Hand-over after the visit to the supermarket chain.

They want an autonomous floor sweeper-scrubber-dryer. Night crews are hard to find, and their aisles collect both litter and spills. It must sweep, scrub and dry hard indoor floors in one pass, dose its own detergent, and work while people are about.

**Cleaning**
- Swept width at least 600 mm, scrubbed width at least 500 mm.
- Scrubs to within 50 mm of the shelving on its right.
- Holds 75 litres of clean water, 60 litres of dirty water and 5 litres of litter.

**Getting about**
- Doors are 950 mm clear and the goods lift is 1,400 mm deep. Height up to 1,450 mm, bristles and all soft edges included in every size.
- Dry mass up to 380 kg, for the lift floor.
- Travels at 1 m/s, climbs 7 degree ramps with full tanks, and crosses 15 mm thresholds.
- Runs 5.5 hours on a charge at an average of 700 W, from a 48 V supply.
- Staff must be able to push it away when it is flat. One button must stop everything that moves.

**Docking station (already bought)**
- Two contacts, 490 and 524 mm above the floor, each touching a bare strip of 76 x 15 mm. Charging current is 40 A.
- A water nozzle 410 mm above the floor, which needs a 62 mm funnel. Supply is 0.5 bar.

**Upkeep**
- Cleaners carry no tools. Whatever they empty, rinse or change should come off by hand.

**Business**
- 1,500 a year, mid-priced.
- We are sheet-metal and machine builders. Moulding tools may have one side action at most, and our tumbler takes nothing longer than 300 mm.

# The design

## What the ramp and a snag ask

The machine is estimated at 344 kg dry. With 75 kg of water and 6 kg of detergent the machine weighs 425 kg. On 7 degrees it needs 425 x 9.81 x sin 7° = 508 N, plus about 83 N for rolling at 2 %. Two wheels of 100 mm radius share that, so each needs 30 N m. If the clean tank is refilled before the dirty one is emptied, 60 kg more raise that to 34 N m.

The hardest knock comes from the machine itself. If something low snags at peak torque, the wheels push with 2 x 80 / 0.1 = 1,600 N.

## Litter first, water second, drying last

Litter has to go before the floor is wet, so the order from the nose is side broom, roller, scrubbing discs, drive wheels, squeegee.

One 500 mm disc would meet the scrubbing width, but it takes 500 mm of length. Two staggered 280 mm discs take 308 mm. The machine is 1,260 mm long with them, and the single disc would make it about 1,450 mm, too long for the lift.

The drive axle sits at the rear, between discs and squeegee. An axle amidships would shorten the swing of the nose, but it would leave the squeegee far behind the turning point, where it swings off the wet track. The price is a nose that sweeps a radius of about 970 mm when the machine turns on the spot.

One central caster carries the nose. Two loaded corner casters would make four supports on a stiff frame, so a drive wheel could lift on an uneven floor, and one would stand in the broom's place. Two small wheels, 29 mm off the floor, catch the nose if it leans.

## Two tanks in one column

Side by side, 60 litres moving from one tank to the other would shift about 235 mm sideways, a change of 138 N m. Stacked, the load stays in the middle. The clean tank lies on a shelf over the battery, with a leg down behind the electrics. The waste tank stands on its roof.

On a 7 degree ramp the dirty water rises about 32 mm at the rear wall, from 1,066 to 1,098 mm. The suction inlet's lower edge is at 1,103 mm, so a full tank at rest doesn't run back. Pulling away uphill at 0.3 m/s² adds 8 mm, so the inlet must sit higher. A float shuts off the fan's inlet when the tank is full.

## Wheels that hold on a slope

Each wheel has a 1.4 N m motor and a bought 28:1 planetary reducer, and delivers 36 N m continuously. A 25:1 reducer would give 32 N m, too little for the 34 N m of a climb with both tanks full. The drives hold the peak to 80 N m. At 103 rpm the machine travels 1.07 m/s. The 4 N m brake holds 112 N m at the wheel. A 20 mm steel carrier takes motor and reducer in one 40 mm bore, which keeps them in line. A handle behind the left skirt pulls both brakes off by cable.

## Cleaning units that rise and give way

| Axis | Needs | Has |
|---|---|---|
| Each disc | 0.4 x 152 N x 0.11 m = 6.7 N m | 7.5 N m |
| Roller | about 15 N x 0.062 m = 0.9 N m | 1.4 N m |
| Broom | about 10 N x 0.165 m = 1.7 N m | 2.5 N m |
| Scrub lift | 31 kg, 304 N | 500 N |
| Sweeper lift | about 24 kg with 5 litres of wet sand, 235 N | 500 N |
| Broom lift | a few kilograms | 200 N |
| Squeegee lift | about 6 kg through the links, about 70 N | 400 N |
| Disc extension | 61 N x 0.164 m = 10 N m | 400 N x 0.062 m = 25 N m |

The brush drags are estimates to be tested. All five actuators hold by self-locking screws.

The scrub deck hangs on parallel links, so the discs stay level as they rise 60 mm or sink 15 mm with wear. The right disc sits on an arm that swings 30 degrees outward, and three rollers guide it along the shelving. A snag at the deck's outer corner can put 4.7 kN on one link bush, or 118 MPa. Acetal won't stand that, so the link bushes are stainless steel with a PTFE lining, a kind that takes 250 MPa at rest.

The sweeper hangs on a shoulder screw with 17 mm of free lift, so a threshold can push it up. The squeegee swings 14 degrees each way behind the axle to follow a turn. Two ramps centre it as it rises.

## Making 1,500 a year

The frame is S235 sheet and plate, laser-cut, bent where needed, welded and powder-coated. It needs jigs but no dies. Cut pieces under 300 mm that hands meet are tumbled. The long blade and skirt straps are brushed to a 0.3 mm edge break.

Covers are injection-moulded PC-ABS with walls of 3 mm, or 3.5 mm on the large side shells. Only the nose needs a side action. The lid rests on two steel posts with 10 mm rubber caps, as 64 mm posts all of rubber would fold if someone leaned on it. The tanks are rotationally moulded HDPE, 7 mm thick, because they are large, closed and hollow. Disc skirts and squeegee blades are die-cut rubber. Turned and milled parts are mostly shafts, hubs, bearing seats and motor bodies.

Motors (for the wheels a bare stator and rotor), reducers, actuators, brushes, casters, pumps, fan, sensors and battery are bought.

## Seeing, stopping and wiring

Lidars, cameras and range sensors look forward, down, sideways and back. A safety edge round the nose takes the forward enable from both drives. They are set to stop their wheels at that signal, whichever way these turn, or in a turn the nose would go on squeezing. While the edge stays pressed, the computer then allows only straight backing.

The stop button's two contacts each hold a relay. Either one cuts the actuators, pumps, valve and contactor, and the drives' torque. The brakes then fall in. The computer stays on.

Looms run down the front tower and along the deck, with a loop to each moving unit. The suction hose is 38 mm. The clean tank's vent loops up to 975 mm, so a full tank doesn't drain on a ramp.

## Building and reaching things

The welded frame comes first, then wheel drives, scrub deck, sweeper, broom and squeegee. Lower covers, electrics, tanks and the other covers follow. The drives, deck, sweeper and tower are built on the bench.

Later, the battery slides out to the left, and the tower comes off forward with computer and boards on it. The litter box slides out by its handle. The roller is freed by two knobs, the disc brushes hang on magnets, and the squeegee is held by two more knobs. One knob under the side broom frees it. With the broom raised, the knob hangs 56 mm off the floor and the bristle tips, which give way, 30 mm, so a hand gets under.

## Check against the brief

- **Swept width:** met, about 690 mm.
- **Scrubbed width:** 560 mm over both discs, but they only touch in the middle and don't overlap. That line is to be tested.
- **Edge:** met, about 32 mm from the shelving, with the blade tips and broom bristles bent aside. With the disc out, a 77 mm strip between the discs stays unscrubbed and needs the next lane.
- **Volumes:** met for water, 75 and 60 litres. The litter box holds 5 litres when full to its roof, but its mouth is open above a 42 mm sill, so how much stays in is to be tested. Loose litter slopes down to the sill, so 5 litres are missed: the box must be deeper, by how much the test tells, and the nose longer, within the lift's spare 95 mm. The waste tank fills first if more than 80 % of the water is recovered.
- **Door:** met, 830 mm straight and about 850 mm with the squeegee swung.
- **Lift and height:** met, 1,260 mm long (about 1,305 with the squeegee swung) and 1,303 mm high. The deeper litter box adds to the length, by 95 mm at most.
- **Dry mass:** 344 kg of 380 by estimate, under a tenth to spare before the open changes, so not shown until weighed.
- **Speed:** met, 1.07 m/s.
- **Ramp:** torque met with 75 litres aboard, 30 of 36 N m, but not shown with both tanks full. There 34 of 36 N m leaves only 6 % to spare, so the mass and the rolling drag are to be measured, and a stronger motor chosen if they are higher. How long a climb the motors stand and the tyres' grip are to be tested.
- **Threshold:** to be tested. With worn brushes the disc guards are only 13 mm off the floor, the squeegee's straps at most 14 mm and the broom's knob 16 mm, so the controller raises deck, squeegee and broom before every threshold marked on its map. From a standstill the 100 mm caster needs a push of √(50² - 35²) / 35 = 1.02 times its load to climb 15 mm; whether 1,600 N will do must be worked out, and the caster enlarged if not.
- **Run time:** 48 V x 90 Ah / 700 W = 6.2 hours, met at 700 W when new, missed once 11 % of the capacity is lost. Discs (2 x 6.7 N m x 23 rad/s = 308 W) and fan (rated 400 W) alone draw more, so slower settings or a larger battery must be worked out. The average draw is to be tested.
- **Pushing when flat:** brakes release by hand; the push is to be tested. Flat at work, it can't lift its discs, which add 0.4 x 304 = 122 N, so the controller must raise them in time.
- **Stop button:** provided for in the circuit, to be tested.
- **People about:** sensors and safety edge are fitted; stopping distances are to be tested. From full speed, 1,600 N take 425 x 1.07² / (2 x 1,600) = 0.15 m to stop it, but the edge is 13 mm deep. A safety-rated scanner must slow it first; the model's lidars only report to the computer.
- **One pass:** all units are aboard, dosing pumps included; how dry the floor is left is to be tested.
- **Dock:** met for the strips' size and heights and for the funnel. Heating at 40 A and filling at 0.5 bar are to be tested.
- **No tools:** met for litter box, roller, disc brushes, side broom and whole squeegee. Missed for the blade rubbers and skirts, which are screwed on, and for the filters of water pump and fan, which lie behind screwed covers. Blades and skirts need hand screws; the water filter must move behind the tail skirt, with a tap, and the fan's must become a screen round the float's cage, taken out through the tank hatch. Their room is to be worked out.
- **Tooling limits:** met, with one side action (the nose's) and nothing over 300 mm tumbled.
- **Price:** not costed.

Other weak spots remain. The full waste tank may make the clean tank's roof sag; its creep must be worked out, or a steel shelf put between the tanks. The 14 rubber posts behind the front door and side covers are 64 mm long too and would fold under a push; they must be steel with rubber caps, like the lid's. A snag at full speed adds the machine's momentum to the wheels' 1,600 N; whether links and pivots stand that is to be calculated before release, then tested. The depth cameras in the nose and sides are bonded in, which makes them hard to replace; they need screwed holders.

## Open points, not yet in the model that follows

- **Holding up its release:** litter box, run time, safety scanner, wheel motors, caster, suction inlet, clean tank's roof and the links in a snag.
- **Due before the first delivery:** hand screws for blades and skirts, filters, camera holders, and steel posts behind the covers.

design.py (build123d, millimetres) builds the pieces and their assembly, and ends with product, the parts list, where each made piece names the folder of its shop programs. Its other words: bodies: what moves as one, the first standing still; joins: how the copies of a body hold; joints: a tree, each at 0 in the pose drawn; stops: copies that meet at the end of a range; loops: pins that close a linkage; couples: gears, screws, belts and cables; rolls: how it runs on the floor; cables: drawn only; order: each copy with the way it comes from, and how far; show: about six seconds of the product at work; along: threaded on before the wire is fixed; carries: the load of its use; yearly: how many are made in a year; spec: the ratings, loads, sizes and flows of such a product; drives: what moves each axis; tools: tool points with their payload; unit: two parts of one bought reducer or screw. Part 1 of 6:

FILE: design.py
"""Autonomous sweeper-scrubber-dryer. The origin lies on the floor under the drive axle; the nose points to -y, +x is the robot's left."""
import math
from functools import cache

from build123d import *

SIDES = (1, -1)
CLEAR = {3: 3.4, 4: 4.5, 5: 5.5, 6: 6.6, 8: 9, 10: 11}  # clearance holes, ISO 273 medium
SUB, KEEP = Mode.SUBTRACT, Mode.INTERSECT


def polar(radius, angle, centre=(0, 0)):
    return centre[0] + radius * math.cos(math.radians(angle)), centre[1] + radius * math.sin(math.radians(angle))


def ring(diameter, count, start=0, centre=(0, 0)):
    return [polar(diameter / 2, start + 360 * k / count, centre) for k in range(count)]


def grid(us, vs):
    return [(u, v) for u in us for v in vs]


def pair(u, centre=0):
    return centre - u, centre + u


def shifted(points, centre):
    return [(u + centre[0], v + centre[1]) for u, v in points]


def rect(u0, u1, v0, v1, r=0):
    return [(u0, v0, r), (u1, v0, r), (u1, v1, r), (u0, v1, r)]


def oblong(centre, w, h, r=0):
    return rect(*pair(w / 2, centre[0]), *pair(h / 2, centre[1]), r)


def both(half):
    """A half outline and its mirror image about u = 0."""
    return [*half, *[(-c[0], *c[1:]) for c in reversed(half) if c[0]]]


def between(rows, at, column=1):
    """The value at a place between two rows of a table."""
    k = max(1, min(len(rows) - 1, sum(row[0] <= at for row in rows)))
    a, b = rows[k - 1], rows[k]
    return a[column] + (b[column] - a[column]) * (at - a[0]) / (b[0] - a[0])


# ---------------------------------------------------------------- sizes of the skin
WALL, DRAFT, GAP = 3, 3, 1.5  # wall of the covers, draft of their textured sides, half of a shut line
SHUT_LEAN = 3.5  # an edge at which the halves of a mould shut on each other leans so far from the pull
LENS_PLAY, GATE_ROOM = 0.15, 0.6  # round a bonded lens; a flat on its end leaves room for the gate's stub
BELT_Z, SEAM_Y, DOOR_X, BAND_Z = 354, -678, 201, 614  # lower edge of the body; seams between its covers
FRAME_X, SILL_X, TOWER_Y, DOCK_Y = 240, 296, -752, -826  # faces of the frame that the covers are screwed to
# front: z, x at the seam, corner x, corner y, y in the middle
FRONT = [(300, 303, 210, -802, -816), (380, 311, 218, -832, -846), (465, 317, 219, -834, -848), (560, 312, 219, -834, -848), (606, 309, 217, -824, -837),
         (620, 308, 214, -812, -825), (668, 303, 219, -824, -841), (940, 276, 221, -788, -807), (977, 279, 222, -783, -802), (1026, 260, 222, -776, -795),
         (1044, 253, 222, -765, -784), (1130, 221, 190, -700, -716)]
FRONT_BULGE = 0.11
ROOF = [(-830, 1024), (-600, 1127)]  # y, z of the front's top
ROOF_HOLLOW, ROOF_HOLLOW_DEPTH = [(70, -702, 6), (60, -812), (184, -812), (150, -702, 12)], 6
# flank: y, then x and z of each crease from the bottom up
FLANK = [(-760, [(303, 300), (317, 465), (310, 585), (272, 930), (274, 968), (196, 1170)]),
         (SEAM_Y, [(303, 300), (317, 465), (310, 585), (276, 940), (279, 977), (202, 1180)]),
         (-310, [(303, 300), (319, 468), (313, 589), (292, 987), (302, 1018), (230, 1243)]),
         (20, [(303, 300), (317, 470), (311, 593), (300, 1016), (315, 1044), (243, 1260)]),
         (260, [(290, 300), (304, 470), (298, 593), (288, 1026), (303, 1054), (231, 1270)])]
FLANK_EDGE = [(-740, 320), (164, 320), (160, 470, 200), (110, 790, 300), (62, 1074, 25), (-160, 1185, 40), (-420, 1144, 900), (-740, 1073)]
FLANK_RIM = [(-760, 212.5), (110, 251), (300, 251)]  # y, x of the flank's inner edge
PILLAR = [(44, 310), (34, 470), (10, 600), (-4, 720), (-28, 900), (-32, 1052), (240, 1072), (240, 310)]
PILLAR_X = 319
PANEL = [(-700, 330), (28, 330), (8, 476), (-24, 593), (-700, 579)]
SHELL_LOCKS, SHELL_SCREWS, SHELL_LOCK_X = [(-372, 620), (10, 1000)], [(-548, 928)], 300
PANEL_SCREWS = [(-596, 379), (-50, 383)]
CORNER_SCREWS = [(-704, 590), (-697, 801), (-692, 1008)]
SHELL_WELLS = [*SHELL_LOCKS, *SHELL_SCREWS]
KEY_POCKET, LATCH_POCKET, EYE_POCKET = rect(-392, -352, 566, 654, 8), rect(-16, 38, 912, 1034, 8), rect(-606, -530, 912, 982, 14)
KEY_FLOOR, LATCH_FLOOR, SHELL_GRIP, SHELL_GRIP_SIZE = 303, 296, (11, 913), (52, 42)
FLUTE, FLUTE_DEPTH = [(-2, 885, 8), (48, 505, 8), (70, 505, 8), (22, 885, 8)], 2.5
SHELL_WALL, LOOSE_HOLE = 3.5, 6.6  # the hole is for M5 screws that stand far apart
SHELL_CREASES = [((300, 55, 1000), (320, 80, 1062)), ((270, -620, 945), (290, -520, 990))]  # boxes in which a crease runs into an inside corner, which is left unrounded there
SIDE_POD = [(-78, 1040, 14), (-220, 1027, 12), (-220, 1008, 14), (-86, 912, 14), (-40, 976, 16)]
SIDE_POD_X, SIDE_CAMERA, SIDE_CAMERA_ANGLE = 326, (-112, 982), -36
EYE, EYE_FLOOR = (-574, 954), 264
BEACON, BEACON_SEAT, BEACON_TOP, STALK_HOLE = (294, -26), 1120, 1303, 31
FLAP = rect(-752, -660, 330, 464, 6)
FLAP_MAGNET, FLAP_LEDGE = (-698, 386), 8
LAMP = [(-743, 670, 2), (-743, 678, 2), (-819, 668, 3), (-813, 643, 3), (-756, 648, 5)]
LIGHT_BAR, LIGHT_BAR_END = both([(181, 630, 5), (187, 656, 3)]), 186
POD_BASE = both([(66, 838, 10), (84, 915, 60), (68, 1008, 22)])
POD_FACE = both([(38, 870, 8), (56, 918, 40), (48, 986, 10)])
POD_RIM = both([(49, 703, 16), (71, 846, 4)])
POD_MOUTH = both([(42, 711, 12), (62, 836, 6)])
POD_FLOOR = both([(38, 748, 8), (50, 832, 6)])
POD_SCREWS = [*grid(pair(36), [778]), *grid(pair(40), [818])]  # beside the lidar, where a driver reaches them
LIDAR_Z, POD_CAMERA_Z, PUCK_X, PUCK_Z = 785, 854, 41, 1042
CHARGE_Z, PORT_Z, LOCK_Z, FILL_LIGHTS = 507, 410, 573, grid(pair(171), [578])
CHARGE_BLOCK, PORT_PLATE = oblong((0, CHARGE_Z), 114, 62, 9), oblong((0, PORT_Z), 128, 78, 9)
STRIP_Z, STRIP_STUDS, CHARGE_SCREWS, PORT_SCREWS = pair(17, CHARGE_Z), pair(24), grid([0], pair(40, CHARGE_Z)), grid(pair(74), [PORT_Z])
DOCK_SCREWS = [*grid(pair(82), [508]), *grid(pair(125), [389])]
PORT_SLOTS, DOCK_SCOOP, SCOOP_Y = grid(pair(44), [PORT_Z]), oblong((0, 577), 90, 22, 9), -842
POST_COLLAR, POST_WASHER, LUG_OFFSET = 8, 1.2, 11
# top: y, z in the middle, depth of the step beside it
TOP = [(-742, 1092, 1), (-722, 1112, 1), (-590, 1143, 1), (-560, 1149, 8), (-360, 1182, 8), (-340, 1185, 1), (-140, 1207, 1), (196, 1079, 1), (215, 1058, 1)]
TOP_LIP = [(-720, 1097), (-690, 1093), (-430, 1138), (-160, 1176), (70, 1098), (190, 1061)]
TOP_FLAT, TOP_CROWN, LID_Y = 122, 14, -186
LID_HINGE, LID_HINGE_X = (LID_Y, 1199), 75
CONSOLE_SCREWS, LEDGE_Z = grid(pair(200), (-45, 70)), 1085
REAR = [(212, 330), (212, 770), (240, 796), (240, 900), (254, 955), (254, 1012), (208, 1054), (60, 1062)]  # y, z
REAR_EDGE = [(152, BELT_Z), (148, 470), (100, 790), (64, 1080)]
REAR_X, REAR_LIP, STRAP_Y, STRAP_Z = 248, (200, 1046), 146, (420, 740)
REAR_SCREWS = grid(pair(214), STRAP_Z)  # their tips pass the tank's corners
NOSE = both([(319, -560), (314, -788, 75), (175, -838, 600), (0, -855, 700)])
NOSE_Z, NOSE_TOP, NOSE_Y = 120, [(-900, 214), (-560, 310)], -620.5
NOSE_EDGE = [(-900, NOSE_Z), (-717, NOSE_Z), (-712, 208), (-704, 220), (NOSE_Y, 220)]
NOSE_PLATE = both([(122, -690), (95, -848, 14)])
SLOT_WALL = both([(305, -560), (299, -642, 12), (125, -712, 20), (66, -720, 6), (62, -770, 8)])
NOSE_SCREWS = [*grid(pair(262), [-635]), *grid(pair(135), [-680])]
BUMPER_LEAD = (215, 128)
NOSE_CAMERA, SLOT_SENSOR = (0, -829), (248, 310)
BEZEL_Z, BEZEL_W, BEZEL_H, BEZEL_STEPS = 168, 340, 36, [rect(*pair(20, x), 140, 159) for x in pair(54)]
SCANNER, TRAY_Z, TRAY_SCREWS, TRAY_BLOCK_Y = (0, -797), 320, grid(pair(58), [334]), -820
TRAY_PLAN, TRAY_NOTCH = both([(150, -700), (150, -812), (130, -835)]), both([(28, -770), (26, -823, 24)])
TRAY_BLOCK_SCREWS = grid(pair(9), [TRAY_BLOCK_Y + 6])
DECK_Z, DECK_T = 352, 8
UNDER_DECK = DECK_Z - DECK_T
SKIRT = [(301, 360), (317, 290), (313, 180)]  # x, z
SKIRT_EDGE = [(-619, 221), (-430, 220), (-350, 231), (-323, 251, 6), (-216, 250, 6), (-178, 223), (19, 205), (19, 347), (-619, 347)]
SKIRT_HINGE, SKIRT_HINGE_Y = (SILL_X + 12, DECK_Z), (-536, -114)
HINGE_W, HINGE_DROP, HINGE_HOLES = 60, 12, grid(pair(18), [22])
HINGE_RECESSES = [rect(*pair(36, y), 312, 370, 3) for y in SKIRT_HINGE_Y]
TAIL = both([(316, -20), (306, 150, 60), (200, 212, 300), (0, 222, 900)])
TAIL_EDGE = [(20.5, 206), (60, 204), (85, 196), (300, 196)]
TAIL_MAGNETS, TAIL_PEGS, PEG_D = [*grid(pair(258), [85]), *grid(pair(246), [132])], grid(pair(258), [50]), 6
CUP_D, BOSS_D, PILOT = 13, 9, 3.3  # screw wells, and bosses for 4.2 mm thread-forming screws
INSERT_D, INSERT_L, MAGNET_SEAT, MAGNET_L = 5, 6, 10.3, 8  # heat-set inserts M4, and magnets 10 x 8

BEZEL_Y, BEZEL_EYES, BEZEL_SCREWS = -824, grid((*pair(107), *pair(147)), [BEZEL_Z]), grid(pair(60), [BEZEL_Z])
JOYSTICK, STOP_BUTTON, POWER_BUTTON, SCREEN = (-178, 168), (70, 155), (-40, 160), (0, 20)
REAR_CAMERAS, FILLER, SUCTION_PORT, DRAIN_PORT = grid([0], (985, 740)), (-150, 835), (95, 850), (180, 835)
REAR_VENTS = grid(pair(105), range(500, 620, 20))
HOSE_CLIP = (DRAIN_PORT[0], 450)

LOCK_SEAT = -838
PANEL_HOLE = 22.5  # IEC 60947-5-1 panel hole for 22 mm controls

# ---------------------------------------------------------------- sizes of the frame
RAIL_X, RAIL_T, RAIL_Z, RAIL_Y = 228, 10, 170, (-618, 160)
FRAME_T, FRAME_TOP, SHELF_Z, FAN_WALL_Y = 5, LEDGE_Z, 595, -125
CASTER_Z, CASTER_PLATE_T = 128, 10
CASTER, CASTER_D, CASTER_TRAIL = (0, -760), 100, 28
GUARD_CASTERS, GUARD_CASTER_Z = grid(pair(145), [-752]), 65
CASTER_BOLTS, GUARD_CASTER_BOLTS = grid(pair(52), pair(40)), grid(pair(26), pair(35))
SHELF_SCREWS, FAN_WALL_SCREWS, STRAP_SCREWS = grid((-620, -460, -280, -80), [SHELF_Z + 18]), grid([-104], (860, 1040)), [(y, z) for z in STRAP_Z for y in (96, 122)]
LOOPS = [(-250, -768, -35), (276, -728, 62)]  # x, y, heading of the tie-down loops
LOOP_LEGS = [polar(u, heading, (x, y)) for x, y, heading in LOOPS for u in pair(16)]
PUCK_SCREWS, SCANNER_SCREWS = grid(pair(20), [-722]), grid(pair(20), [SCANNER[1]])
LOOM_HOLES = [(-86, -62), (95, -62), (-80, -328), (75, -328), (-82, -680), (0, -680), (82, -680), (0, -58)]
LOOM_D, LOOM_BORE = 42, 38
HOSE_NOTCH = rect(-66, 56, 128, 200, 8)
SHIM_T = 2
SPAN = (SHIM_T + FRAME_T - FRAME_X, FRAME_X - FRAME_T)  # what is screwed in between the side frames is narrower than they stand, and is shimmed on the right
RELEASE, RELEASE_PULL = (-190, 320), 20  # y, z of the brakes' release handle, behind the left skirt
TOWER_SCREWS, TOWER_FRAME_T = grid(pair(224), (420, 600, 860)), 8
LID_POST = (54, 64)  # height of the steel posts on which the lid rests, without and with their rubber caps
# rubber posts that back the covers against a push
BUFFER_L, SIDE_BUFFERS = (64, 34), [(-670, 566), (-330, 560), (-100, 565), (-660, 600), (-105, 690), (110, 380)]
DOOR_BUFFERS, LID_BUFFERS, LID_REST_Z = (grid(pair(180), [686]), grid(pair(165), [975])), grid(pair(165), [-671]), 1049.5

# ---------------------------------------------------------------- sizes of the wheel drives; lengths run outward from the middle
WHEEL_D, WHEEL_W, WHEEL_A, RIM_D = 200, 65, 254, 164
AXLE_Z, CARRIER_T, HUB_RING = WHEEL_D / 2, 20, 120
CARRIER_BOLTS = grid(pair(60), (115, 200))
REDUCER_SCREWS, HUB_SCREWS, TIE_SCREWS = ring(134, 8, 22.5), ring(136, 8, 22.5), ring(104, 4, 45)
MOTOR_A, MOTOR_L, STATOR_D, SHIELD_T = 160, 56, 92, 12
BRAKE_SCREWS, CAP_SCREWS, ENCODER_SCREWS = ring(62, 3, 90), ring(82, 2, 0), ring(50, 2, 0)
MOTOR_GLAND, GLANDS = (0, 24), grid(pair(25), [20])
STATOR_Z, WAVE_GAP = (12, 44), 1  # the iron's ends; room for the wave washer behind the floating bearing
SEAL_BORE, SEAL_CORD, GROOVE_DEPTH, PILOT_GROOVE, FACE_GROOVE = 89.5, 1.5, 1.15, (-2.85, -1), 2  # O-rings squeezed 23 %
BRAKE_A, CAP_L, WHEEL_RATIO = MOTOR_A - SHIELD_T, 44, 28
SHAFT_TAIL, ENCODER_MAGNET, MAGNET_POCKET = 37.5, (6, 2.5), (6.1, 1)  # the magnet stands 1 mm from the encoder's chip
BEARING_D, BEARING_BORE, BEARING_W = 28, 12, 8  # 6001
BEARING_SEAT, BEARING_POCKET, BEARING_SLIP = BEARING_BORE + 0.01, BEARING_D - 0.02, BEARING_D + 0.02  # m5, N7, G7
IDLER_SEAT = BEARING_BORE - 0.03  # f7: the roller's idler is drawn out of its bearing by hand
REDUCER_PILOT, SPIGOT_D = 40, 39.97  # H7 and f7: one bore centres motor and reducer

# ---------------------------------------------------------------- sizes of the cleaning gear
BROOM, BROOM_D, BROOM_TUFTS, BROOM_LIFT, BROOM_PRESS = (-255, -764), 330, 24, 30, 10
BROOM_PLATE_Z, BROOM_T, BROOM_SLIDE_X, BROOM_PINS = 112, 5, -196, ring(26, 2, 90)
BROOM_MOTOR_SCREWS, BROOM_TABLE_SCREWS, BROOM_SLIDE_SCREWS = ring(46, 4, 45), grid(pair(14, BROOM[1]), [168]), grid([-138], pair(8, BROOM[1] - 6))
ROLLER, ROLLER_D, ROLLER_X, SWEEPER_LIFT = (-526, 62), 124, (-245, 280), 40
SWEEPER_X, SWEEPER_T, SWEEPER_Y, IDLER_T = (-262, 288), (20, 10), (-597, -445), 4
ROLLER_WEAR, BRUSH_WEAR, BLADE_FLEX, BLADE_WEAR = 8, 15, 4, 6  # the lifts go so much lower than new bristles and straight blades need
TIE_BARS, TIE_BAR = grid((-572, -480), [147]), 20
HOOD_T, HOOD_Z, BRIDGE_Z, BRIDGE_T = 2.5, 137, 157, 8
BOX_X, BOX_Y, BOX_Z, BOX_RAIL_Z = (-279, SWEEPER_X[1] + SWEEPER_T[1]), SWEEPER_Y[0] - 0.5, (21, 163.5), (18, 168)
BOX_DRAFT, SILL_Z, BOX_SILL_T, BOX_MAGNET_SEAT = 2, (33, 75), 2, 10.1
HANDLE_Z, HANDLE_T, HANDLE_SCREWS, BOX_MAGNET = (130, 155), 2, grid((-15, -37), [140]), (SWEEPER_Y[0] + 8.5, 146)
BOX_DRAINS, BOX_DRAIN_D = [(BOX_X[1] - 22, -618 - 10 * k) for k in range(5)], 3
BOX_RAIL_SCREWS = [(SWEEPER_Y[0] + 6, BOX_RAIL_Z[0] + 6), (SWEEPER_Y[0] + 6, BOX_RAIL_Z[1] - 6)]
BOX_STOP_SCREWS, IDLER_KNOBS, LATCH_RISE = grid([-586], (75, 110)), grid(pair(56, ROLLER[0]), [116]), 27
BELT_PITCH, BELT_LENGTH, PULLEY_TEETH = 5, 425, (16, 36)  # HTD 5M
PULLEY_D = [n * BELT_PITCH / math.pi for n in PULLEY_TEETH]
BELT_SPAN = BELT_LENGTH - math.pi * sum(PULLEY_D) / 2
BELT_CENTRES = (BELT_SPAN + math.sqrt(BELT_SPAN**2 - 2 * (PULLEY_D[1] - PULLEY_D[0]) ** 2)) / 4
ROLLER_MOTOR = (ROLLER[0], ROLLER[1] + BELT_CENTRES)
NEMA_23, CARTRIDGE_SCREWS, BELT_COVER_SCREWS = grid(pair(23.57), pair(23.57)), ring(49, 3, 90), grid(pair(48), [106])
GUIDES, GUIDE_D, BUSH_SCREWS = grid(pair(95), [ROLLER[0]]), 20, ring(43, 4, 45)
RISER_L, HANGER_L = 40, 25  # under the ball bushings; the shoulder screw on which the bridge hangs
SWEEPER_FLOAT = HANGER_L - BRIDGE_T
GUIDE_L = UNDER_DECK - (HOOD_Z + SWEEPER_LIFT + SWEEPER_FLOAT + 2)  # the rods end over the hood at its highest
LIFTER_SCREWS, BRIDGE_SCREWS, HOOD_SCREWS = grid(pair(30), [ROLLER[0]]), grid(pair(50), [y for y, _ in TIE_BARS]), grid((-190, 13, 216), [y for y, _ in TIE_BARS])
STRIP_SCREWS, SIDE_FLAP_SCREWS = grid((-220, -104, 13, 130, 246), [62]), grid(pair(34, ROLLER[0]), [42])
FLAP_X, FLAP_FINGERS, FLAP_SLIT, FLAP_SLIT_L = (-254, 280), 17, 1.5, 36
LEFT_DISC, RIGHT_DISC, DISC_D, GUARD_R = (143, -266), (-137, -238), 280, 150
SCRUB_Z, SCRUB_T, SCRUB_LIFT = 90, 5, 60
DISC_SCREWS, DISC_PINS, DISC_MAGNETS, NOZZLE_R = ring(108, 4, 45), ring(64, 3, 30), ring(62, 3, 90), 76
DISC_MAGNET, DISC_PIN_HOLE, HUB_Z, CONE_SEAT = (15, 5), 9, 53, 49
ARM_PIVOT, ARM_SWING, ARM_POST, SCRUB_POST, POST_Z = (-110, -400), 30, (-95, -335), (80, -350), 110
HANGER_PINS, TOWER_PINS, SCRUB_EYES = [(-72, 195), (-72, 265)], [(-240, 165), (-240, 235)], [(-272, 386), (-272, 145)]
WALL_ROLLERS = [polar(154, a, RIGHT_DISC) for a in (138, 164, 190)]
GUARD_ARC, SKIRT_ARC, SKIRT_SCREW_ANGLES, SKIRT_SCREW_Z = (66, 250), (72, 224), (80, 114, 148, 182, 216), 42
SIDE_SKIRT, SIDE_SKIRT_SCREWS = [(308, -398), (308, -172), (258, -112)], grid((-380, -290, -200), [SKIRT_SCREW_Z])
EDGE_BREAK = 0.3  # on the straps and the scrub plate, which are handled whenever a blade or a skirt is changed
PIN_D, PIN_HOLE, FORK_W, LUG_T, LINK_T, EYE_W = 10, 10.2, 106, 5, 3, 16
LINK_EYE, LINK_FLANGE, LINK_HALF = 12, 1, FORK_W / 2 - 1.3  # for flanged bushes 10 x 12 x 4, with 0.3 of end play a side
PIVOT_D, PIVOT_HUB_D, PIVOT_HUB_L, BUSH_FLANGE = 25, 45, 80, 1.5
ACTUATOR_SHUT = (178, 158)  # eye to eye: the scrub lift, and the two small ones
FORK_PINS, CARRIER_PINS, MAST_EYE = [(58, 95), (58, 145)], [(143, 78), (143, 128)], (85, 322)
SQUEEGEE_SWING, SQUEEGEE_LIFT, SQUEEGEE_Z, SQUEEGEE_T, SQUEEGEE_X, BLADE_X = 14, 44, 52, 20, 378, 410
FRONT_BLADE, REAR_BLADE, BLADE_T = (1150, 206), (830, 252), 4  # radius of the body's face, and its y in the middle
REAR_ARC, REAR_RUN, BLADES_MEET, STRAP_X = 24, 18, 386, (360, 376)  # past its arc the rear blade runs straight, and turns forward to close on the front one
FRONT_BLADE_SCREWS, REAR_BLADE_SCREWS = (*pair(50), *pair(170), *pair(310)), (*pair(70), *pair(190), *pair(325))
SPOUT, END_ROLLERS, SQUEEGEE_KNOBS = (0, 229), grid(pair(349), [163.5]), grid(pair(110), [222])
TRAILERS, TRAILER_Z, TRAILER_T, TRAILER_D, TRAILER_TRAIL, TRAILER_FOOT = grid(pair(227), [284]), 97, 5, 50, 22, [(-13, -80), (13, -80)]
SWING_STOPS = grid(pair(46), [(PIVOT_HUB_D / 2 - 6.5 - 46 * math.sin(math.radians(SQUEEGEE_SWING))) / math.cos(math.radians(SQUEEGEE_SWING))])
GUIDE_Y, GUIDE_RAMP = 132, [(95, 141), (61, 186)]  # the ramps that centre the squeegee as it rises

# ---------------------------------------------------------------- sizes of tanks and electrics
TANK_X, TANK_Y, TANK_WALL, TANK_R, TANK_Z = 231, -662, 7, 25, (SHELF_Z, 795, 1078, 1165)
CLEAN_X, CLEAN_Y, TANK_RIBS = TANK_X - 4, (-24, STRAP_Y - FRAME_T), pair(75)
TANK_STOP_Y, TANK_PADS, PAD_T = TANK_Y - 8, grid([0], (740, 848)), 12
PORTS_Z = 1098  # fan and suction inlet lie above the level of 60 litres
INLET_WEIR = 5  # the lower edge of the inlet's window lies so far above its axis
HATCH, FAN, TANK_INLET, TANK_DRAIN, WASTE_GAUGE = (0, -450), (-60, PORTS_Z), (110, PORTS_Z), (180, 855), (150, -580)
HATCH_D, FLOAT_D, FAN_LUGS, FAN_FEET, FAN_INLET, FAN_OUTLET = 170, 45, ring(164, 3, 270), 2, 50, (-53, 28)
FLOAT, FLOAT_SEAT_Z, FLOAT_L, FLOAT_RISE = (FAN[0], -216), 1112, 45, 42  # it rests well below the air stream, which draws it shut once the water of a full tank has lifted it
CAGE_BARS, CAGE_BAR = 4, 16  # count, and width in degrees
CLEAN_OUTLET, CLEAN_INLET, CLEAN_FILL, CLEAN_VENT, CLEAN_GAUGE = (100, 500), (150, 690), (FILLER[0], 50), (36, 70), (0, 0)
OVERFLOW_Z, VENT_LOOP_Z = TANK_Z[1] + 17, 975  # the vent hose rises above the level of a full tank on a ramp
AGENT_X, AGENT_Y, AGENT_Z = (68, 215), (-14, 172), (198, 333)
TRAY_HALF, TRAY_T, TRAY_LIP = 100, 4, 8
BATTERY, BATTERY_SIZE = (-502, 484), (276, 168)  # y, z; it slides out to the left
BATTERY_SCREWS, BATTERY_RAILS = shifted(grid(pair(152), pair(55)), BATTERY), pair(100, BATTERY[0])
# bought units that stand on the deck or hang on the tower: places, and the pitch of their two screws
DECK_UNITS = {"Traction drive": ([(-148, -255), (-148, -155)], 116), "Contactor": ([(-170, -70)], 106), "Main fuse": ([(-25, -130)], 66), "Fuse block": ([(-30, -190)], 76),
              "Water pump": ([(160, -245)], 84), "Water valve": ([(50, -180)], 46), "Dosing pump": ([(170, -125), (170, -65)], 66)}
TOWER_UNITS = {"Computer": ([(0, 935)], 236), "Brush drive": ([(-110, 470)], 186), "Converter": ([(130, 470)], 146)}
SOCKET, STALK_Z = 8, LEDGE_Z + 3
STALK_TOP = STALK_Z + 146
BOARD, BOARD_SIZE, BOARD_HOLES = (0, 660), (160, 100), [*grid(pair(75), pair(45)), *grid(pair(40.5), pair(32))]
PLUGS = {**{name: (u, 41) for name, u in (("beacon", -62), ("lights", -50), ("bumper", -35), ("drives", -13), ("computer", 8.5), ("power", 25.5), ("stop", 42.5), ("joystick", 59.5))},
         **{name: (27 * k - 54, -41) for k, name in enumerate(("edge", "squeegee", "scrub", "sweeper", "broom"))},
         **{name: (-73, 18 * k - 27) for k, name in enumerate(("pump", "valve", "left dosing", "right dosing"))},
         **{name: (73, 24 * k - 24) for k, name in enumerate(("contactor", "drain", "supply"))}}
LIGHT_PLUGS = {"left corner": 138, "left fill": 110, "supply": 0, "right fill": -110, "right corner": -138}
LIGHT_Z, LIGHT_BOARD_SIZE, LIGHT_HOLES, LIGHT_POST = 643, (330, 24), grid((*pair(158), *pair(52)), [0]), 50
CORNER_LEDS, CHARGE_SOCKET = grid(pair(208), [660]), (-716, 425)


def unit_screws(places, pitch):
    return [(u + side * pitch / 2, v) for u, v in places for side in SIDES]


# ---------------------------------------------------------------- sketching and feature helpers
# A sketch "on x" has the coordinates (y, z), one "on y" (x, z), one "on z" (x, y). A corner is (u, v) or (u, v, radius).

WAY = {"x": Vector(1, 0, 0), "y": Vector(0, 1, 0), "z": Vector(0, 0, 1)}


def plane(axis, at):
    return {"x": Plane.YZ.offset(at), "y": Plane.XZ.offset(-at), "z": Plane.XY.offset(at)}[axis]


def spot(axis, at, u, v):
    return {"x": (at, u, v), "y": (u, at, v), "z": (u, v, at)}[axis]


def beside(points, by, closed=False):
    """The line that runs at that distance on the left of the points."""
    spots, moved = [Vector(*p[:2]) for p in points], []
    for k, p in enumerate(spots):
        before = p - spots[k - 1] if closed or k else spots[1] - p
        after = spots[(k + 1) % len(spots)] - p if closed or k < len(spots) - 1 else before
        a, b = (WAY["z"].cross(v).normalized() for v in (before, after))
        q = p + (a + b) * (by / (1 + a.dot(b)))
        radius = points[k][2] if len(points[k]) > 2 else 0
        moved.append((q.X, q.Y, radius and max(radius - by * math.copysign(1, a.cross(b).Z), 0.5)))
    return moved


def grown(corners, by):
    area = sum(a[0] * b[1] - a[1] * b[0] for a, b in zip(corners, [*corners[1:], corners[0]]))
    return beside(corners, -by if area > 0 else by, closed=True)


def outline(corners):
    """A sketch of straight sides and rounded corners."""
    spots, edges, ends = [Vector(*c[:2]) for c in corners], [], []
    for k, p in enumerate(spots):
        a, b = (spots[k - 1] - p).normalized(), (spots[(k + 1) % len(spots)] - p).normalized()
        radius, half = corners[k][2] if len(corners[k]) > 2 else 0, math.radians(a.get_angle(b)) / 2
        ends.append((p + a * (radius / math.tan(half)), p + b * (radius / math.tan(half))))
        if radius:
            edges.append(Edge.make_three_point_arc(ends[-1][0], p + (a + b).normalized() * (radius / math.sin(half) - radius), ends[-1][1]))
        else:
            edges.append(None)
    sides = [Edge.make_line(ends[k - 1][1], ends[k][0]) if (ends[k - 1][1] - ends[k][0]).length > 1e-6 else None for k in range(len(spots))]
    return Face(Wire([e for side, arc in zip(sides, edges) for e in (side, arc) if e is not None]))


def disc(diameter, centre=(0, 0)):
    return Face(Wire.make_circle(diameter / 2, Plane.XY.shift_origin((*centre, 0))))


def sector(r0, r1, start, end, centre=(0, 0)):
    inner, outer = ([polar(r, a, centre) for a in (start, (start + end) / 2, end)] for r in (r0, r1))
    return Face(Wire([Edge.make_three_point_arc(*inner), Edge.make_line(inner[2], outer[2]), Edge.make_three_point_arc(*outer[::-1]), Edge.make_line(outer[0], inner[0])]))


def strip(path, thickness, radius=None):
    """The section of bent sheet that lies on the left of the path, with one inside radius."""
    radius, spots = radius or thickness, [Vector(*p) for p in path]
    turns = [0, *[(b - a).cross(c - b).Z for a, b, c in zip(spots, spots[1:], spots[2:])], 0]
    face = [(*p, turn and radius + thickness * (turn > 0)) for p, turn in zip(path, turns)]
    return [*face, *reversed(beside(face, thickness))]


def sketch(shape):
    return shape if isinstance(shape, Face) else outline(shape)


def prism(axis, shape, a, b):
    return Solid.extrude(plane(axis, a) * sketch(shape), WAY[axis] * (b - a))


def flared(axis, corners, a, b, draft):
    """A drafted prism: the outline at a, growing by that angle toward b."""
    wide = grown(corners, abs(b - a) * math.tan(math.radians(draft)))
    return Solid.make_loft([(plane(axis, at) * outline(c)).outer_wire() for at, c in ((a, corners), (b, wide))], ruled=True)


def cone(axis, centre, diameter, a, b, draft=0):
    base = Plane(spot(axis, a, *centre), z_dir=WAY[axis] * (b - a))
    if not draft:
        return Solid.make_cylinder(diameter / 2, abs(b - a), base)
    return Solid.make_cone(diameter / 2, diameter / 2 + abs(b - a) * math.tan(math.radians(draft)), abs(b - a), base)


def pad(axis, shape, a, b, mode=Mode.ADD):
    """Extrudes a sketch from a to b along the axis."""
    extrude(plane(axis, a) * sketch(shape), amount=abs(b - a), dir=WAY[axis] * math.copysign(1, b - a), mode=mode)


def cut(axis, shape, a, b):
    pad(axis, shape, a, b, SUB)


def posts(axis, centres, diameter, a, b, draft=0, mode=Mode.ADD):
    add([cone(axis, c, diameter, a, b, draft) for c in centres], mode=mode)


def holes(axis, centres, diameter, a, b, draft=0):
    posts(axis, centres, diameter, a, b, draft, SUB)


def turned(profile, mode=Mode.ADD):
    """Revolves corners (diameter, z) about the z axis."""
    revolve(Plane.XZ * outline([(c[0] / 2, *c[1:]) for c in profile]), Axis.Z, mode=mode)


def mirrored(part):
    with BuildPart() as other:
        add(part.mirror(Plane.YZ))
    return other.part


# ---------------------------------------------------------------- the skin
# Each form is a solid that lies `inset` under the outer face. A cover is its form at 0, less its form at WALL, trimmed.


def shelled(form, trim, *around_wells, wall=WALL):
    """Starts a cover: one wall of the form, inside the trim."""
    add(form(0))
    add(trim.fuse(*around_wells) if around_wells else trim, mode=KEEP)
    add(form(wall), mode=SUB)


def edge_angles(part):
    """Each edge, with the angle by which the faces turn there: negative in a hollow corner."""
    sides = {}
    for face in part.faces():
        for edge in face.edges():
            sides.setdefault(edge, []).append((face.normal_at(edge @ 0.5), edge % 0.5))
    return [(edge, math.copysign(normal.get_angle(other), normal.cross(other).dot(way))) for edge, ((normal, way), *others) in sides.items() for other, _ in others]


def inside_corners(part, angle=40):
    return ShapeList(edge for edge, turn in edge_angles(part) if turn < -angle)


def wall_corners(part, angle=40):
    """The inside corners without the rings of screw wells."""
    return inside_corners(part, angle).filter_by(lambda edge: not edge.is_closed)


def well_roots(part, axis, centres):
    """The corners in which the backs of screw wells join the wall."""
    def on_well(edge, centre):
        return all(CUP_D / 2 + WALL / 2 < (Vector(v) - spot(axis, 0, *centre)).cross(WAY[axis]).length < CUP_D for v in edge.vertices())

    return [edge for edge in inside_corners(part) if any(on_well(edge, centre) for centre in centres)]


def in_box(point, low, high):
    return all(a < v < b for a, v, b in zip(low, point, high))


def leaning(foot, way):
    """Where an edge that leans along y from its foot reaches the top of a trim."""
    return foot[0] + way * (400 - foot[1]) * math.tan(math.radians(SHUT_LEAN)), 400


def wells(axis, centres, seat, mouth, inset, diameter=CUP_D):
    """Drafted screw wells whose floors lie on the seat."""
    floor = seat + (WALL - inset) * math.copysign(1, mouth - seat)
    return [cone(axis, c, diameter + 2 * inset, floor, mouth, 1) for c in centres]


def bosses(axis, centres, tip, root, depth):
    """Bosses for thread-forming screws, cored from the tip."""
    posts(axis, centres, BOSS_D - 1, tip, root, 1)
    holes(axis, centres, PILOT, tip, tip + math.copysign(depth, root - tip), -0.5)


def insert_bosses(axis, centres, tip, root):
    """Bosses for heat-set inserts."""
    posts(axis, centres, 2 * INSERT_D, tip, root, 1)
    holes(axis, centres, INSERT_D, tip, tip + INSERT_L + 0.5, -0.4)


@cache
def front_form(inset):
    middle = beside([(row[4], row[0]) for row in FRONT], -inset)
    sections = []
    for (_, side, corner_x, corner_y, y), (new_y, z, _) in zip(FRONT, middle):
        seam = Vector(between(FRONT, z) - inset * 1.04, SEAM_Y, z)
        corner = Vector(corner_x - inset / 2, corner_y + new_y - y, z)
        belly = (seam + corner) / 2 + WAY["z"].cross(corner - seam) * FRONT_BULGE
        back = seam + Vector(8, 100, 0)
        flip = lambda p: Vector(-p.X, p.Y, p.Z)
        sections.append(Wire([Edge.make_line(back, seam), Edge.make_three_point_arc(seam, belly, corner), Edge.make_three_point_arc(corner, (0, new_y, z), flip(corner)),
                              Edge.make_three_point_arc(flip(corner), flip(belly), flip(seam)), Edge.make_line(flip(seam), flip(back)), Edge.make_line(flip(back), back)]))
    roof = [(-900, between(ROOF, -900)), (-500, between(ROOF, -500))]
    crown = both([(400, -900), (400, -18 - inset * 1.1), (160, -inset * 1.1)])
    ends = [(plane("y", y) * Pos(0, z) * outline(crown)).outer_wire() for y, z in roof]
    return (Solid.make_loft(sections, ruled=True) & Solid.make_loft(ends, ruled=True)).solid()


@cache
def door_form(inset):
    def lying(corners, y_at_900, lean):
        face = Plane((0, y_at_900 + inset, 900), x_dir=(1, 0, 0), z_dir=(0, -1, lean))
        return (face * Pos(0, -900) * outline(grown(corners, -inset * 0.6))).outer_wire()

    pod = Solid.make_loft([lying(POD_BASE, -807, 0.13), lying(POD_FACE, -835, 0.2)], ruled=True)
    rim = front_form(inset - 2.5) & flared("y", grown(POD_RIM, -inset - 3), -860, -790, DRAFT)
    recess = Solid.make_loft([(plane("y", y) * outline(grown(c, inset))).outer_wire() for y, c in ((TOWER_Y - WALL + inset, POD_FLOOR), (-845, POD_MOUTH))], ruled=True)
    cheeks = flared("y", grown(both([(58, 1030), (50, 1066)]), -inset), -772 + inset, -700, DRAFT)
    floor = [(y, between(ROOF, y) - ROOF_HOLLOW_DEPTH - inset * 1.1) for y in (-900, -600)]
    hollow = flared("z", grown(ROOF_HOLLOW, inset), 1000, 1120, 0.5) & prism("x", [*floor, (-600, 1200), (-900, 1200)], 0, 300)
    return front_form(inset).cut(hollow, hollow.mirror(Plane.YZ)).solid().fuse(pod, rim, cheeks).cut(recess).solid()


def make_front_door():
    with BuildPart() as door:
        shelled(door_form, prism("y", rect(-DOOR_X + GAP, DOOR_X - GAP, BAND_Z + GAP, 1200), -900, SEAM_Y - GAP))
        add(flared("y", LIGHT_BAR, -800, -860, 1), mode=SUB)
        add(flared("y", rect(-PUCK_X, PUCK_X, PUCK_Z - 2, 1200, 4), -660, -820, 1), mode=SUB)
        add(flared("y", oblong((0, POD_CAMERA_Z), 68, 9, 3), -812, -850, 1), mode=SUB)
        holes("y", POD_SCREWS, CLEAR[4], TOWER_Y + 1, TOWER_Y - 5)
        holes("y", [(0, LIDAR_Z)], 24, TOWER_Y + 1, TOWER_Y - 5)
        boxes = [((-shape[1][0], -900, shape[0][1]), (shape[1][0], TOWER_Y, shape[2][1] + WALL)) for shape in (POD_MOUTH, POD_FACE)]  # behind the recess, and behind the pod's face
        corners = inside_corners(door.part, 33)
        fillet([corners.sort_by(Axis.Z)[0], *[edge for edge in corners for box in boxes if all(in_box(v, *box) for v in edge.vertices())]], WALL / 2)
    return door.part


@cache
def dock_form(inset):
    grip = flared("y", grown(oblong((0, 597), 92, 11, 5), -inset * 0.8), -849 + inset, -825, 10)
    scoop = flared("y", grown(DOCK_SCOOP, inset * 0.8), SCOOP_Y + inset, -852, 12)
    return front_form(inset).cut(scoop).solid().fuse(grip).cut(*wells("y", DOCK_SCREWS, DOCK_Y, -860, inset), *wells("y", [(0, LOCK_Z)], LOCK_SEAT, -860, inset, 19)).solid()


def make_dock_panel():
    with BuildPart() as panel:
        shelled(dock_form, prism("y", rect(-DOOR_X + GAP, DOOR_X - GAP, BELT_Z, BAND_Z - GAP), -900, -780))
        for window in (CHARGE_BLOCK, PORT_PLATE, *[oblong(c, 38, 21, 7) for c in FILL_LIGHTS]):
            add(flared("y", grown(window, 1), -815, -860, 1), mode=SUB)
        holes("y", [(0, LOCK_Z)], 12.5, LOCK_SEAT + 1, LOCK_SEAT - 5)
        holes("y", DOCK_SCREWS, CLEAR[5], DOCK_Y + 1, DOCK_Y - 5)
        fillet([*inside_corners(panel.part).filter_by_position(Axis.Z, DOCK_SCOOP[2][1], BAND_Z), *well_roots(panel.part, "y", DOCK_SCREWS)], WALL / 2)
    return panel.part


@cache
def corner_form(inset):
    return front_form(inset).cut(*wells("x", CORNER_SCREWS, FRAME_X, 330, inset)).solid()


@cache
def make_left_corner_cover():
    with BuildPart() as cover:
        shelled(corner_form, prism("x", rect(-900, SEAM_Y - GAP, BELT_Z, 1200), DOOR_X + GAP, 400))
        add(flared("x", LAMP, 205, 320, 1), mode=SUB)
        holes("x", CORNER_SCREWS, CLEAR[5], FRAME_X - 1, FRAME_X + 5)
        fillet([*wall_corners(cover.part), *well_roots(cover.part, "x", CORNER_SCREWS)], WALL / 2)
    return cover.part


def flap_window(by, draft=1):
    return flared("x", grown(FLAP, by), -270, -330, draft)


def make_right_corner_cover():
    """The charge flap lies on a ledge along the top and the front of its window."""
    with BuildPart() as cover:
        add(flap_window(WALL) & prism("x", rect(-900, SEAM_Y - GAP, BELT_Z, 600), -400, 0))
        add(front_form(WALL / 2), mode=KEEP)
        add(front_form(2 * WALL - 0.5), mode=SUB)
        add(mirrored(make_left_corner_cover()))
        add(flap_window(0).cut(front_form(WALL + 0.1)), mode=SUB)
        add(flap_window(-FLAP_LEDGE), mode=SUB)
    return cover.part


def make_charge_flap():
    with BuildPart() as flap:
        shelled(front_form, flared("x", grown(FLAP, -2), -270, -330, -1))
        pad("x", rect(-900, SEAM_Y - GAP, BELT_Z, 600), -400, 0, KEEP)
        posts("x", [FLAP_MAGNET], 14, -SILL_X - 0.5, -306.5, 1)
        holes("x", [FLAP_MAGNET], MAGNET_SEAT, -SILL_X, -SILL_X - MAGNET_L - 0.2, -0.6)
    return flap.part


def lens(axis, window, ends, a, b):
    """A lens that is bonded in its window, with flats for the gate at its ends."""
    add(front_form(-0.5))
    add(flared(axis, grown(window, -LENS_PLAY), a, b, 1), mode=KEEP)
    add(flared(axis, grown(rect(*ends, 600, 700), -LENS_PLAY - GATE_ROOM), a, b, 1), mode=KEEP)
    add(front_form(WALL + 0.5), mode=SUB)


def make_light_bar():
    with BuildPart() as bar:
        lens("y", LIGHT_BAR, pair(LIGHT_BAR_END), -800, -860)
    return bar.part


@cache
def make_left_corner_lamp():
    with BuildPart() as lamp:
        lens("x", LAMP, (-900, LAMP[0][0]), 205, 320)
    return lamp.part


def make_right_corner_lamp():
    return mirrored(make_left_corner_lamp())


@cache
def flank_face(inset):
    sections = [(plane("y", y) * outline([*[p[:2] for p in beside(creases, inset)], (150, creases[-1][1]), (150, creases[0][1])])).outer_wire() for y, creases in FLANK]
    return Solid.make_loft(sections, ruled=True)


@cache
def flank_form(inset, beacon=False):
    pillar = flared("x", grown(PILLAR, -inset * 0.65), PILLAR_X - inset, 285, 25) & prism("z", [(200, -60), (PILLAR_X + 4 - inset, -60), (PILLAR_X + 4 - inset, 60), (270 - inset, 260), (200, 260)], 300, 1100)
    form = flank_face(inset).fuse(pillar) & flared("x", grown(FLANK_EDGE, -inset - 2), 340, 190, DRAFT)
    if beacon:
        form = form.solid().fuse(flared("x", grown(rect(*pair(26, BEACON[1]), 1075, BEACON_SEAT - 3, 8), -inset), 326 - inset, 200, 2))
    pockets = [flared("x", grown(c, inset), floor - min(inset, WALL), 335, 4) for c, floor in ((KEY_POCKET, KEY_FLOOR), (LATCH_POCKET, LATCH_FLOOR), (EYE_POCKET, EYE_FLOOR))]
    flute = flared("x", grown(FLUTE, inset * 0.6 - 4), PILLAR_X - FLUTE_DEPTH - inset, PILLAR_X + 1, 30)
    return form.solid().cut(*pockets, flute).cut(*wells("x", SHELL_WELLS, FRAME_X, 335, min(inset, WALL))).solid()


def shell_corners(part):
    """The inside corners, but for the floors of the wells, on which the locks seat."""
    corners = [edge for edge in inside_corners(part) if not (edge.is_closed and edge.center().X < EYE_FLOOR - 2 * WALL)]
    return [edge for edge in corners if not any(in_box(edge @ 0.5, *box) for box in SHELL_CREASES)]


def side_shell(beacon):
    with BuildPart() as shell:
        keep = [*[(x, y) for y, x in FLANK_RIM], (400, 300), (400, -760)]
        shelled(lambda inset: flank_form(inset, beacon), prism("z", keep, BELT_Z, 1300), *wells("x", SHELL_LOCKS[1:], FRAME_X, 260, 2 * WALL), wall=SHELL_WALL)
        cut("y", rect(0, 400, 0, 1300), -800, SEAM_Y + GAP)
        fillet(inside_corners(shell.part).filter_by_position(Axis.Y, *pair(30, SHELL_LOCKS[0][0])).filter_by_position(Axis.X, KEY_FLOOR + 1, 400), WALL / 2)  # the key pocket's root
        cut("x", grown(PANEL, GAP), 200, 400)
        holes("x", SHELL_WELLS, CLEAR[5], FRAME_X - 1, FRAME_X + 5)
        holes("x", [EYE], 16.5, EYE_FLOOR - 5, EYE_FLOOR + 1)
        holes("x", [SIDE_CAMERA], 16, 285, 310, 1)
        fillet(shell_corners(shell.part), WALL / 2)
    return shell.part


def moulded_left_shell():
    return side_shell(True)


def make_left_side_shell():
    with BuildPart() as shell:
        add(moulded_left_shell())
        holes("z", [BEACON], STALK_HOLE, BEACON_SEAT - 10, BEACON_SEAT + 10)
    return shell.part


def make_right_side_shell():
    return mirrored(side_shell(False))


@cache
def shell_grip_form(inset):
    width, high = SHELL_GRIP_SIZE
    return flared("z", grown(rect(*pair(width / 2), 0, high + 20, 7), -inset - 0.8), PILLAR_X - LATCH_FLOOR - 0.5 - inset, -5, 1)


def shell_grip_trim():
    return flared("z", rect(-50, 50, -10, SHELL_GRIP_SIZE[1]), 0, 40, -SHUT_LEAN)


def make_shell_grip():
    """It closes the foot of the latch's pocket, and fingers hook behind it."""
    with BuildPart() as grip:
        shelled(shell_grip_form, shell_grip_trim())
        fillet(inside_corners(grip.part), WALL / 2)
    return grip.part


@cache
def panel_form(inset):
    return flank_face(inset).cut(*wells("x", PANEL_SCREWS, SILL_X, 335, inset)).solid()


@cache
def make_left_side_panel():
    with BuildPart() as panel:
        shelled(panel_form, prism("x", grown(PANEL, -GAP), 250, 400))
        pad("x", rect(SEAM_Y + GAP, 100, BELT_Z + 5, 700), 250, 400, KEEP)
        holes("x", PANEL_SCREWS, LOOSE_HOLE, SILL_X - 1, SILL_X + 5)
        fillet(well_roots(panel.part, "x", PANEL_SCREWS), WALL / 2)
    return panel.part


def make_right_side_panel():
    return mirrored(make_left_side_panel())

def side_camera_window():
    return [polar(math.hypot(u, v), math.degrees(math.atan2(v, u)) + SIDE_CAMERA_ANGLE, SIDE_CAMERA) + (r,) for u, v, r in oblong((0, 0), 62, 24, 4)]


@cache
def side_pod_form(inset):
    return flared("x", grown(SIDE_POD, -8 - inset * 0.75), SIDE_POD_X - inset, 280, 15)


@cache
def make_left_side_pod():
    with BuildPart() as pod:
        add(side_pod_form(0))
        add(side_pod_form(WALL), mode=SUB)
        fillet(inside_corners(pod.part), WALL / 2)
        add(flank_face(-0.1), mode=SUB)
        add(flared("x", side_camera_window(), SIDE_POD_X - 5, SIDE_POD_X + 1, 1), mode=SUB)
    return pod.part


def make_right_side_pod():
    return mirrored(make_left_side_pod())


@cache
def top_form(inset):
    middle, sections = beside([row[:2] for row in TOP], -inset), []
    for (y, z, _), (_, _, step) in zip(middle, TOP):
        edge = between(FLANK_RIM, min(y, 110)) - 3 - inset
        half = [(edge + 6, z - 130), (edge, z - TOP_CROWN - step / 2 - 3), (edge - 4, z - TOP_CROWN - step / 2), (TOP_FLAT + 6, z - step), (TOP_FLAT, z)]
        sections.append((plane("y", y) * outline(both(half))).outer_wire())
    return Solid.make_loft(sections, ruled=True)


def top_trim(y0, y1):
    return prism("x", [(y0, between(TOP_LIP, y0)), *[p for p in TOP_LIP if y0 < p[0] < y1], (y1, between(TOP_LIP, y1)), (y1, 1300), (y0, 1300)], -300, 300)


def make_lid():
    with BuildPart() as lid:
        shelled(top_form, top_trim(-734, LID_Y - 5))
        cut("z", rect(-PUCK_X - 8, PUCK_X + 8, -800, -696, 6), 1000, 1200)
        for side in SIDES:
            cut("z", [(side * 112, -736), (side * 260, -668), (side * 260, -800), (side * 112, -800)], 1000, 1200)
        for x in pair(LID_HINGE_X):
            cut("z", oblong((x, LID_Y), HINGE_W + 3, 22, 2), 1150, 1250)
            insert_bosses("z", [(x + u, LID_Y - v) for u, v in HINGE_HOLES], LID_HINGE[1] - HINGE_DROP + 3, 1197.5)
        fillet(wall_corners(lid.part).filter_by(lambda edge: abs(edge.center().X) > DOOR_X), WALL)
    return lid.part


@cache
def console_form(inset):
    return top_form(inset).cut(*wells("z", CONSOLE_SCREWS, LEDGE_Z, 1220, inset)).solid()


def on_console(x, y):
    """The console's outer face at a place on it."""
    def height(x, y):
        crown = [(0, 0), (TOP_FLAT, 0), (TOP_FLAT + 6, 1), (between(FLANK_RIM, min(y, 110)) - 7, TOP_CROWN + 0.5)]
        return Vector(x, y, between(TOP, y) - between(crown, abs(x)))

    across, along = height(x + 1, y) - height(x - 1, y), height(x, y + 1) - height(x, y - 1)
    return Plane(height(x, y), x_dir=across, z_dir=across.cross(along)).location


def moulded_console():
    with BuildPart() as console:
        shelled(console_form, top_trim(LID_Y + 2, 209), *wells("z", CONSOLE_SCREWS, LEDGE_Z, 1145, 2 * WALL))
        for x in pair(LID_HINGE_X):
            cut("z", oblong((x, LID_Y), HINGE_W + 3, 16, 2), 1150, 1250)
        holes("z", CONSOLE_SCREWS, CLEAR[5], LEDGE_Z - 1, LEDGE_Z + 5)
        fillet([*wall_corners(console.part), *well_roots(console.part, "z", CONSOLE_SCREWS)], WALL / 2)
    return console.part


def make_console():
    with BuildPart() as console:
        add(moulded_console())
        add([on_console(*place) * cone("z", (0, 0), PANEL_HOLE, -6, 2) for place in (JOYSTICK, STOP_BUTTON, POWER_BUTTON, SCREEN)], mode=SUB)
    return console.part


def rear_sides(inset):
    return prism("z", both([(REAR_X + 3 - inset, 0), (REAR_X - 8 - inset, 270)]), 300, 1100)


def rear_opening(inset, lip):
    """The top is open between the side walls, as far back as a lip."""
    return rear_sides(inset) & prism("x", rect(0, lip, REAR_LIP[1], 1100), -300, 300)


@cache
def rear_form(inset):
    profile = [*[p[:2] for p in beside(REAR, inset)], (20, 1064 - inset), (20, 330)]
    return (prism("x", profile, -300, 300) & rear_sides(inset)).solid().cut(*wells("y", REAR_SCREWS, STRAP_Y, 260, inset)).solid()


def make_rear_cover():
    with BuildPart() as cover:
        shelled(rear_form, prism("x", [*REAR_EDGE, (300, REAR_EDGE[-1][1]), (300, BELT_Z)], -300, 300), *wells("y", REAR_SCREWS[::2], STRAP_Y, 160, 2 * WALL))
        add(rear_opening(WALL, REAR_LIP[0]), mode=SUB)
        fillet(inside_corners(cover.part, 35), WALL / 2)
        holes("y", REAR_SCREWS, LOOSE_HOLE, STRAP_Y - 1, STRAP_Y + 5)
        holes("y", REAR_CAMERAS, PANEL_HOLE, 200, 260)
        holes("y", [FILLER, SUCTION_PORT, DRAIN_PORT], 44.5, 200, 245)
        holes("y", [HOSE_CLIP], CLEAR[4], 200, 220)
        add([prism("y", oblong(c, 130, 7, 3), 200, 220) for c in REAR_VENTS], mode=SUB)
    return cover.part


@cache
def nose_form(inset):
    def under(lift):
        top = [(y, z + lift - inset * 1.04) for y, z in NOSE_TOP]
        return prism("x", [*top, (top[1][0], 50), (top[0][0], 50)], -400, 400)

    top = under(0).fuse((flared("z", grown(NOSE_PLATE, -inset), 215, 300, -3) & under(5)).solid())
    body = flared("z", grown(NOSE, -inset), 100, 320, -1.2) & top
    step = flared("z", grown(rect(-62, 62, -812, -700, 5), -inset), 267 - inset, 225, 2)
    wall = flared("z", grown(SLOT_WALL, -inset - 3), UNDER_DECK - 2 - inset, 240, 2)
    return body.solid().fuse(step, wall).solid()


def on_slot_wall(side):
    """The outer face of the slot's slanted wall, at its sensor."""
    (x0, y0, _), (x1, y1, _) = grown(SLOT_WALL, (UNDER_DECK - 2 - SLOT_SENSOR[1]) * math.tan(math.radians(2)) - 3)[1:3]
    out = Vector(side * (y0 - y1), x1 - x0).normalized() + Vector(0, 0, math.tan(math.radians(2)))
    return Plane((side * SLOT_SENSOR[0], between([(x1, y1), (x0, y0)], SLOT_SENSOR[0]), SLOT_SENSOR[1]), x_dir=out.cross(WAY["z"]), z_dir=out).location


def bezel_window():
    return flared("y", oblong((0, BEZEL_Z), BEZEL_W + 1, BEZEL_H + 1, 17), -820, -870, 1)


def nose_trim():
    return prism("x", [*NOSE_EDGE, leaning(NOSE_EDGE[-1], -1), (-900, 400)], -400, 400)


def moulded_nose():
    with BuildPart() as nose:
        shelled(nose_form, nose_trim())
        fillet(inside_corners(nose.part).filter_by_position(Axis.Y, NOSE_PLATE[1][1] + 1, 0), WALL / 2)
        add(bezel_window(), mode=SUB)
        cut("z", oblong(NOSE_CAMERA, 92, 24, 11), 225, 260)
        cut("z", both([(112, -600), (112, -704), (56, -712), (56, -760)]), UNDER_DECK - 10, DECK_Z)
        hanging_bosses(NOSE_SCREWS)
    return nose.part


def make_nose():
    with BuildPart() as nose:
        add(moulded_nose())
        holes("y", [BUMPER_LEAD], 6, -850, -810)
        add([on_slot_wall(side) * cone("z", (0, 0), 16.5, -5, 2) for side in SIDES], mode=SUB)
    return nose.part


def hanging_bosses(centres):
    """Bosses through a cover's top wall, by which it hangs under the deck."""
    for tip in (UNDER_DECK, UNDER_DECK - 14):
        posts("z", centres, BOSS_D - 1, tip, UNDER_DECK - 3.5, 1)
    holes("z", centres, PILOT, UNDER_DECK + 1, UNDER_DECK - 12, -0.5)


@cache
def bezel_form(inset):
    window = oblong((0, BEZEL_Z), BEZEL_W - 2 * inset, BEZEL_H - 2 * inset, 16 - inset)
    steps = [flared("y", grown(step, inset), -840 - inset, BEZEL_Y + 1, 1) for step in BEZEL_STEPS]
    return flared("y", window, -856, BEZEL_Y - inset, -1).fuse(flared("y", window, -856, -880, 1)).cut(*steps).solid()
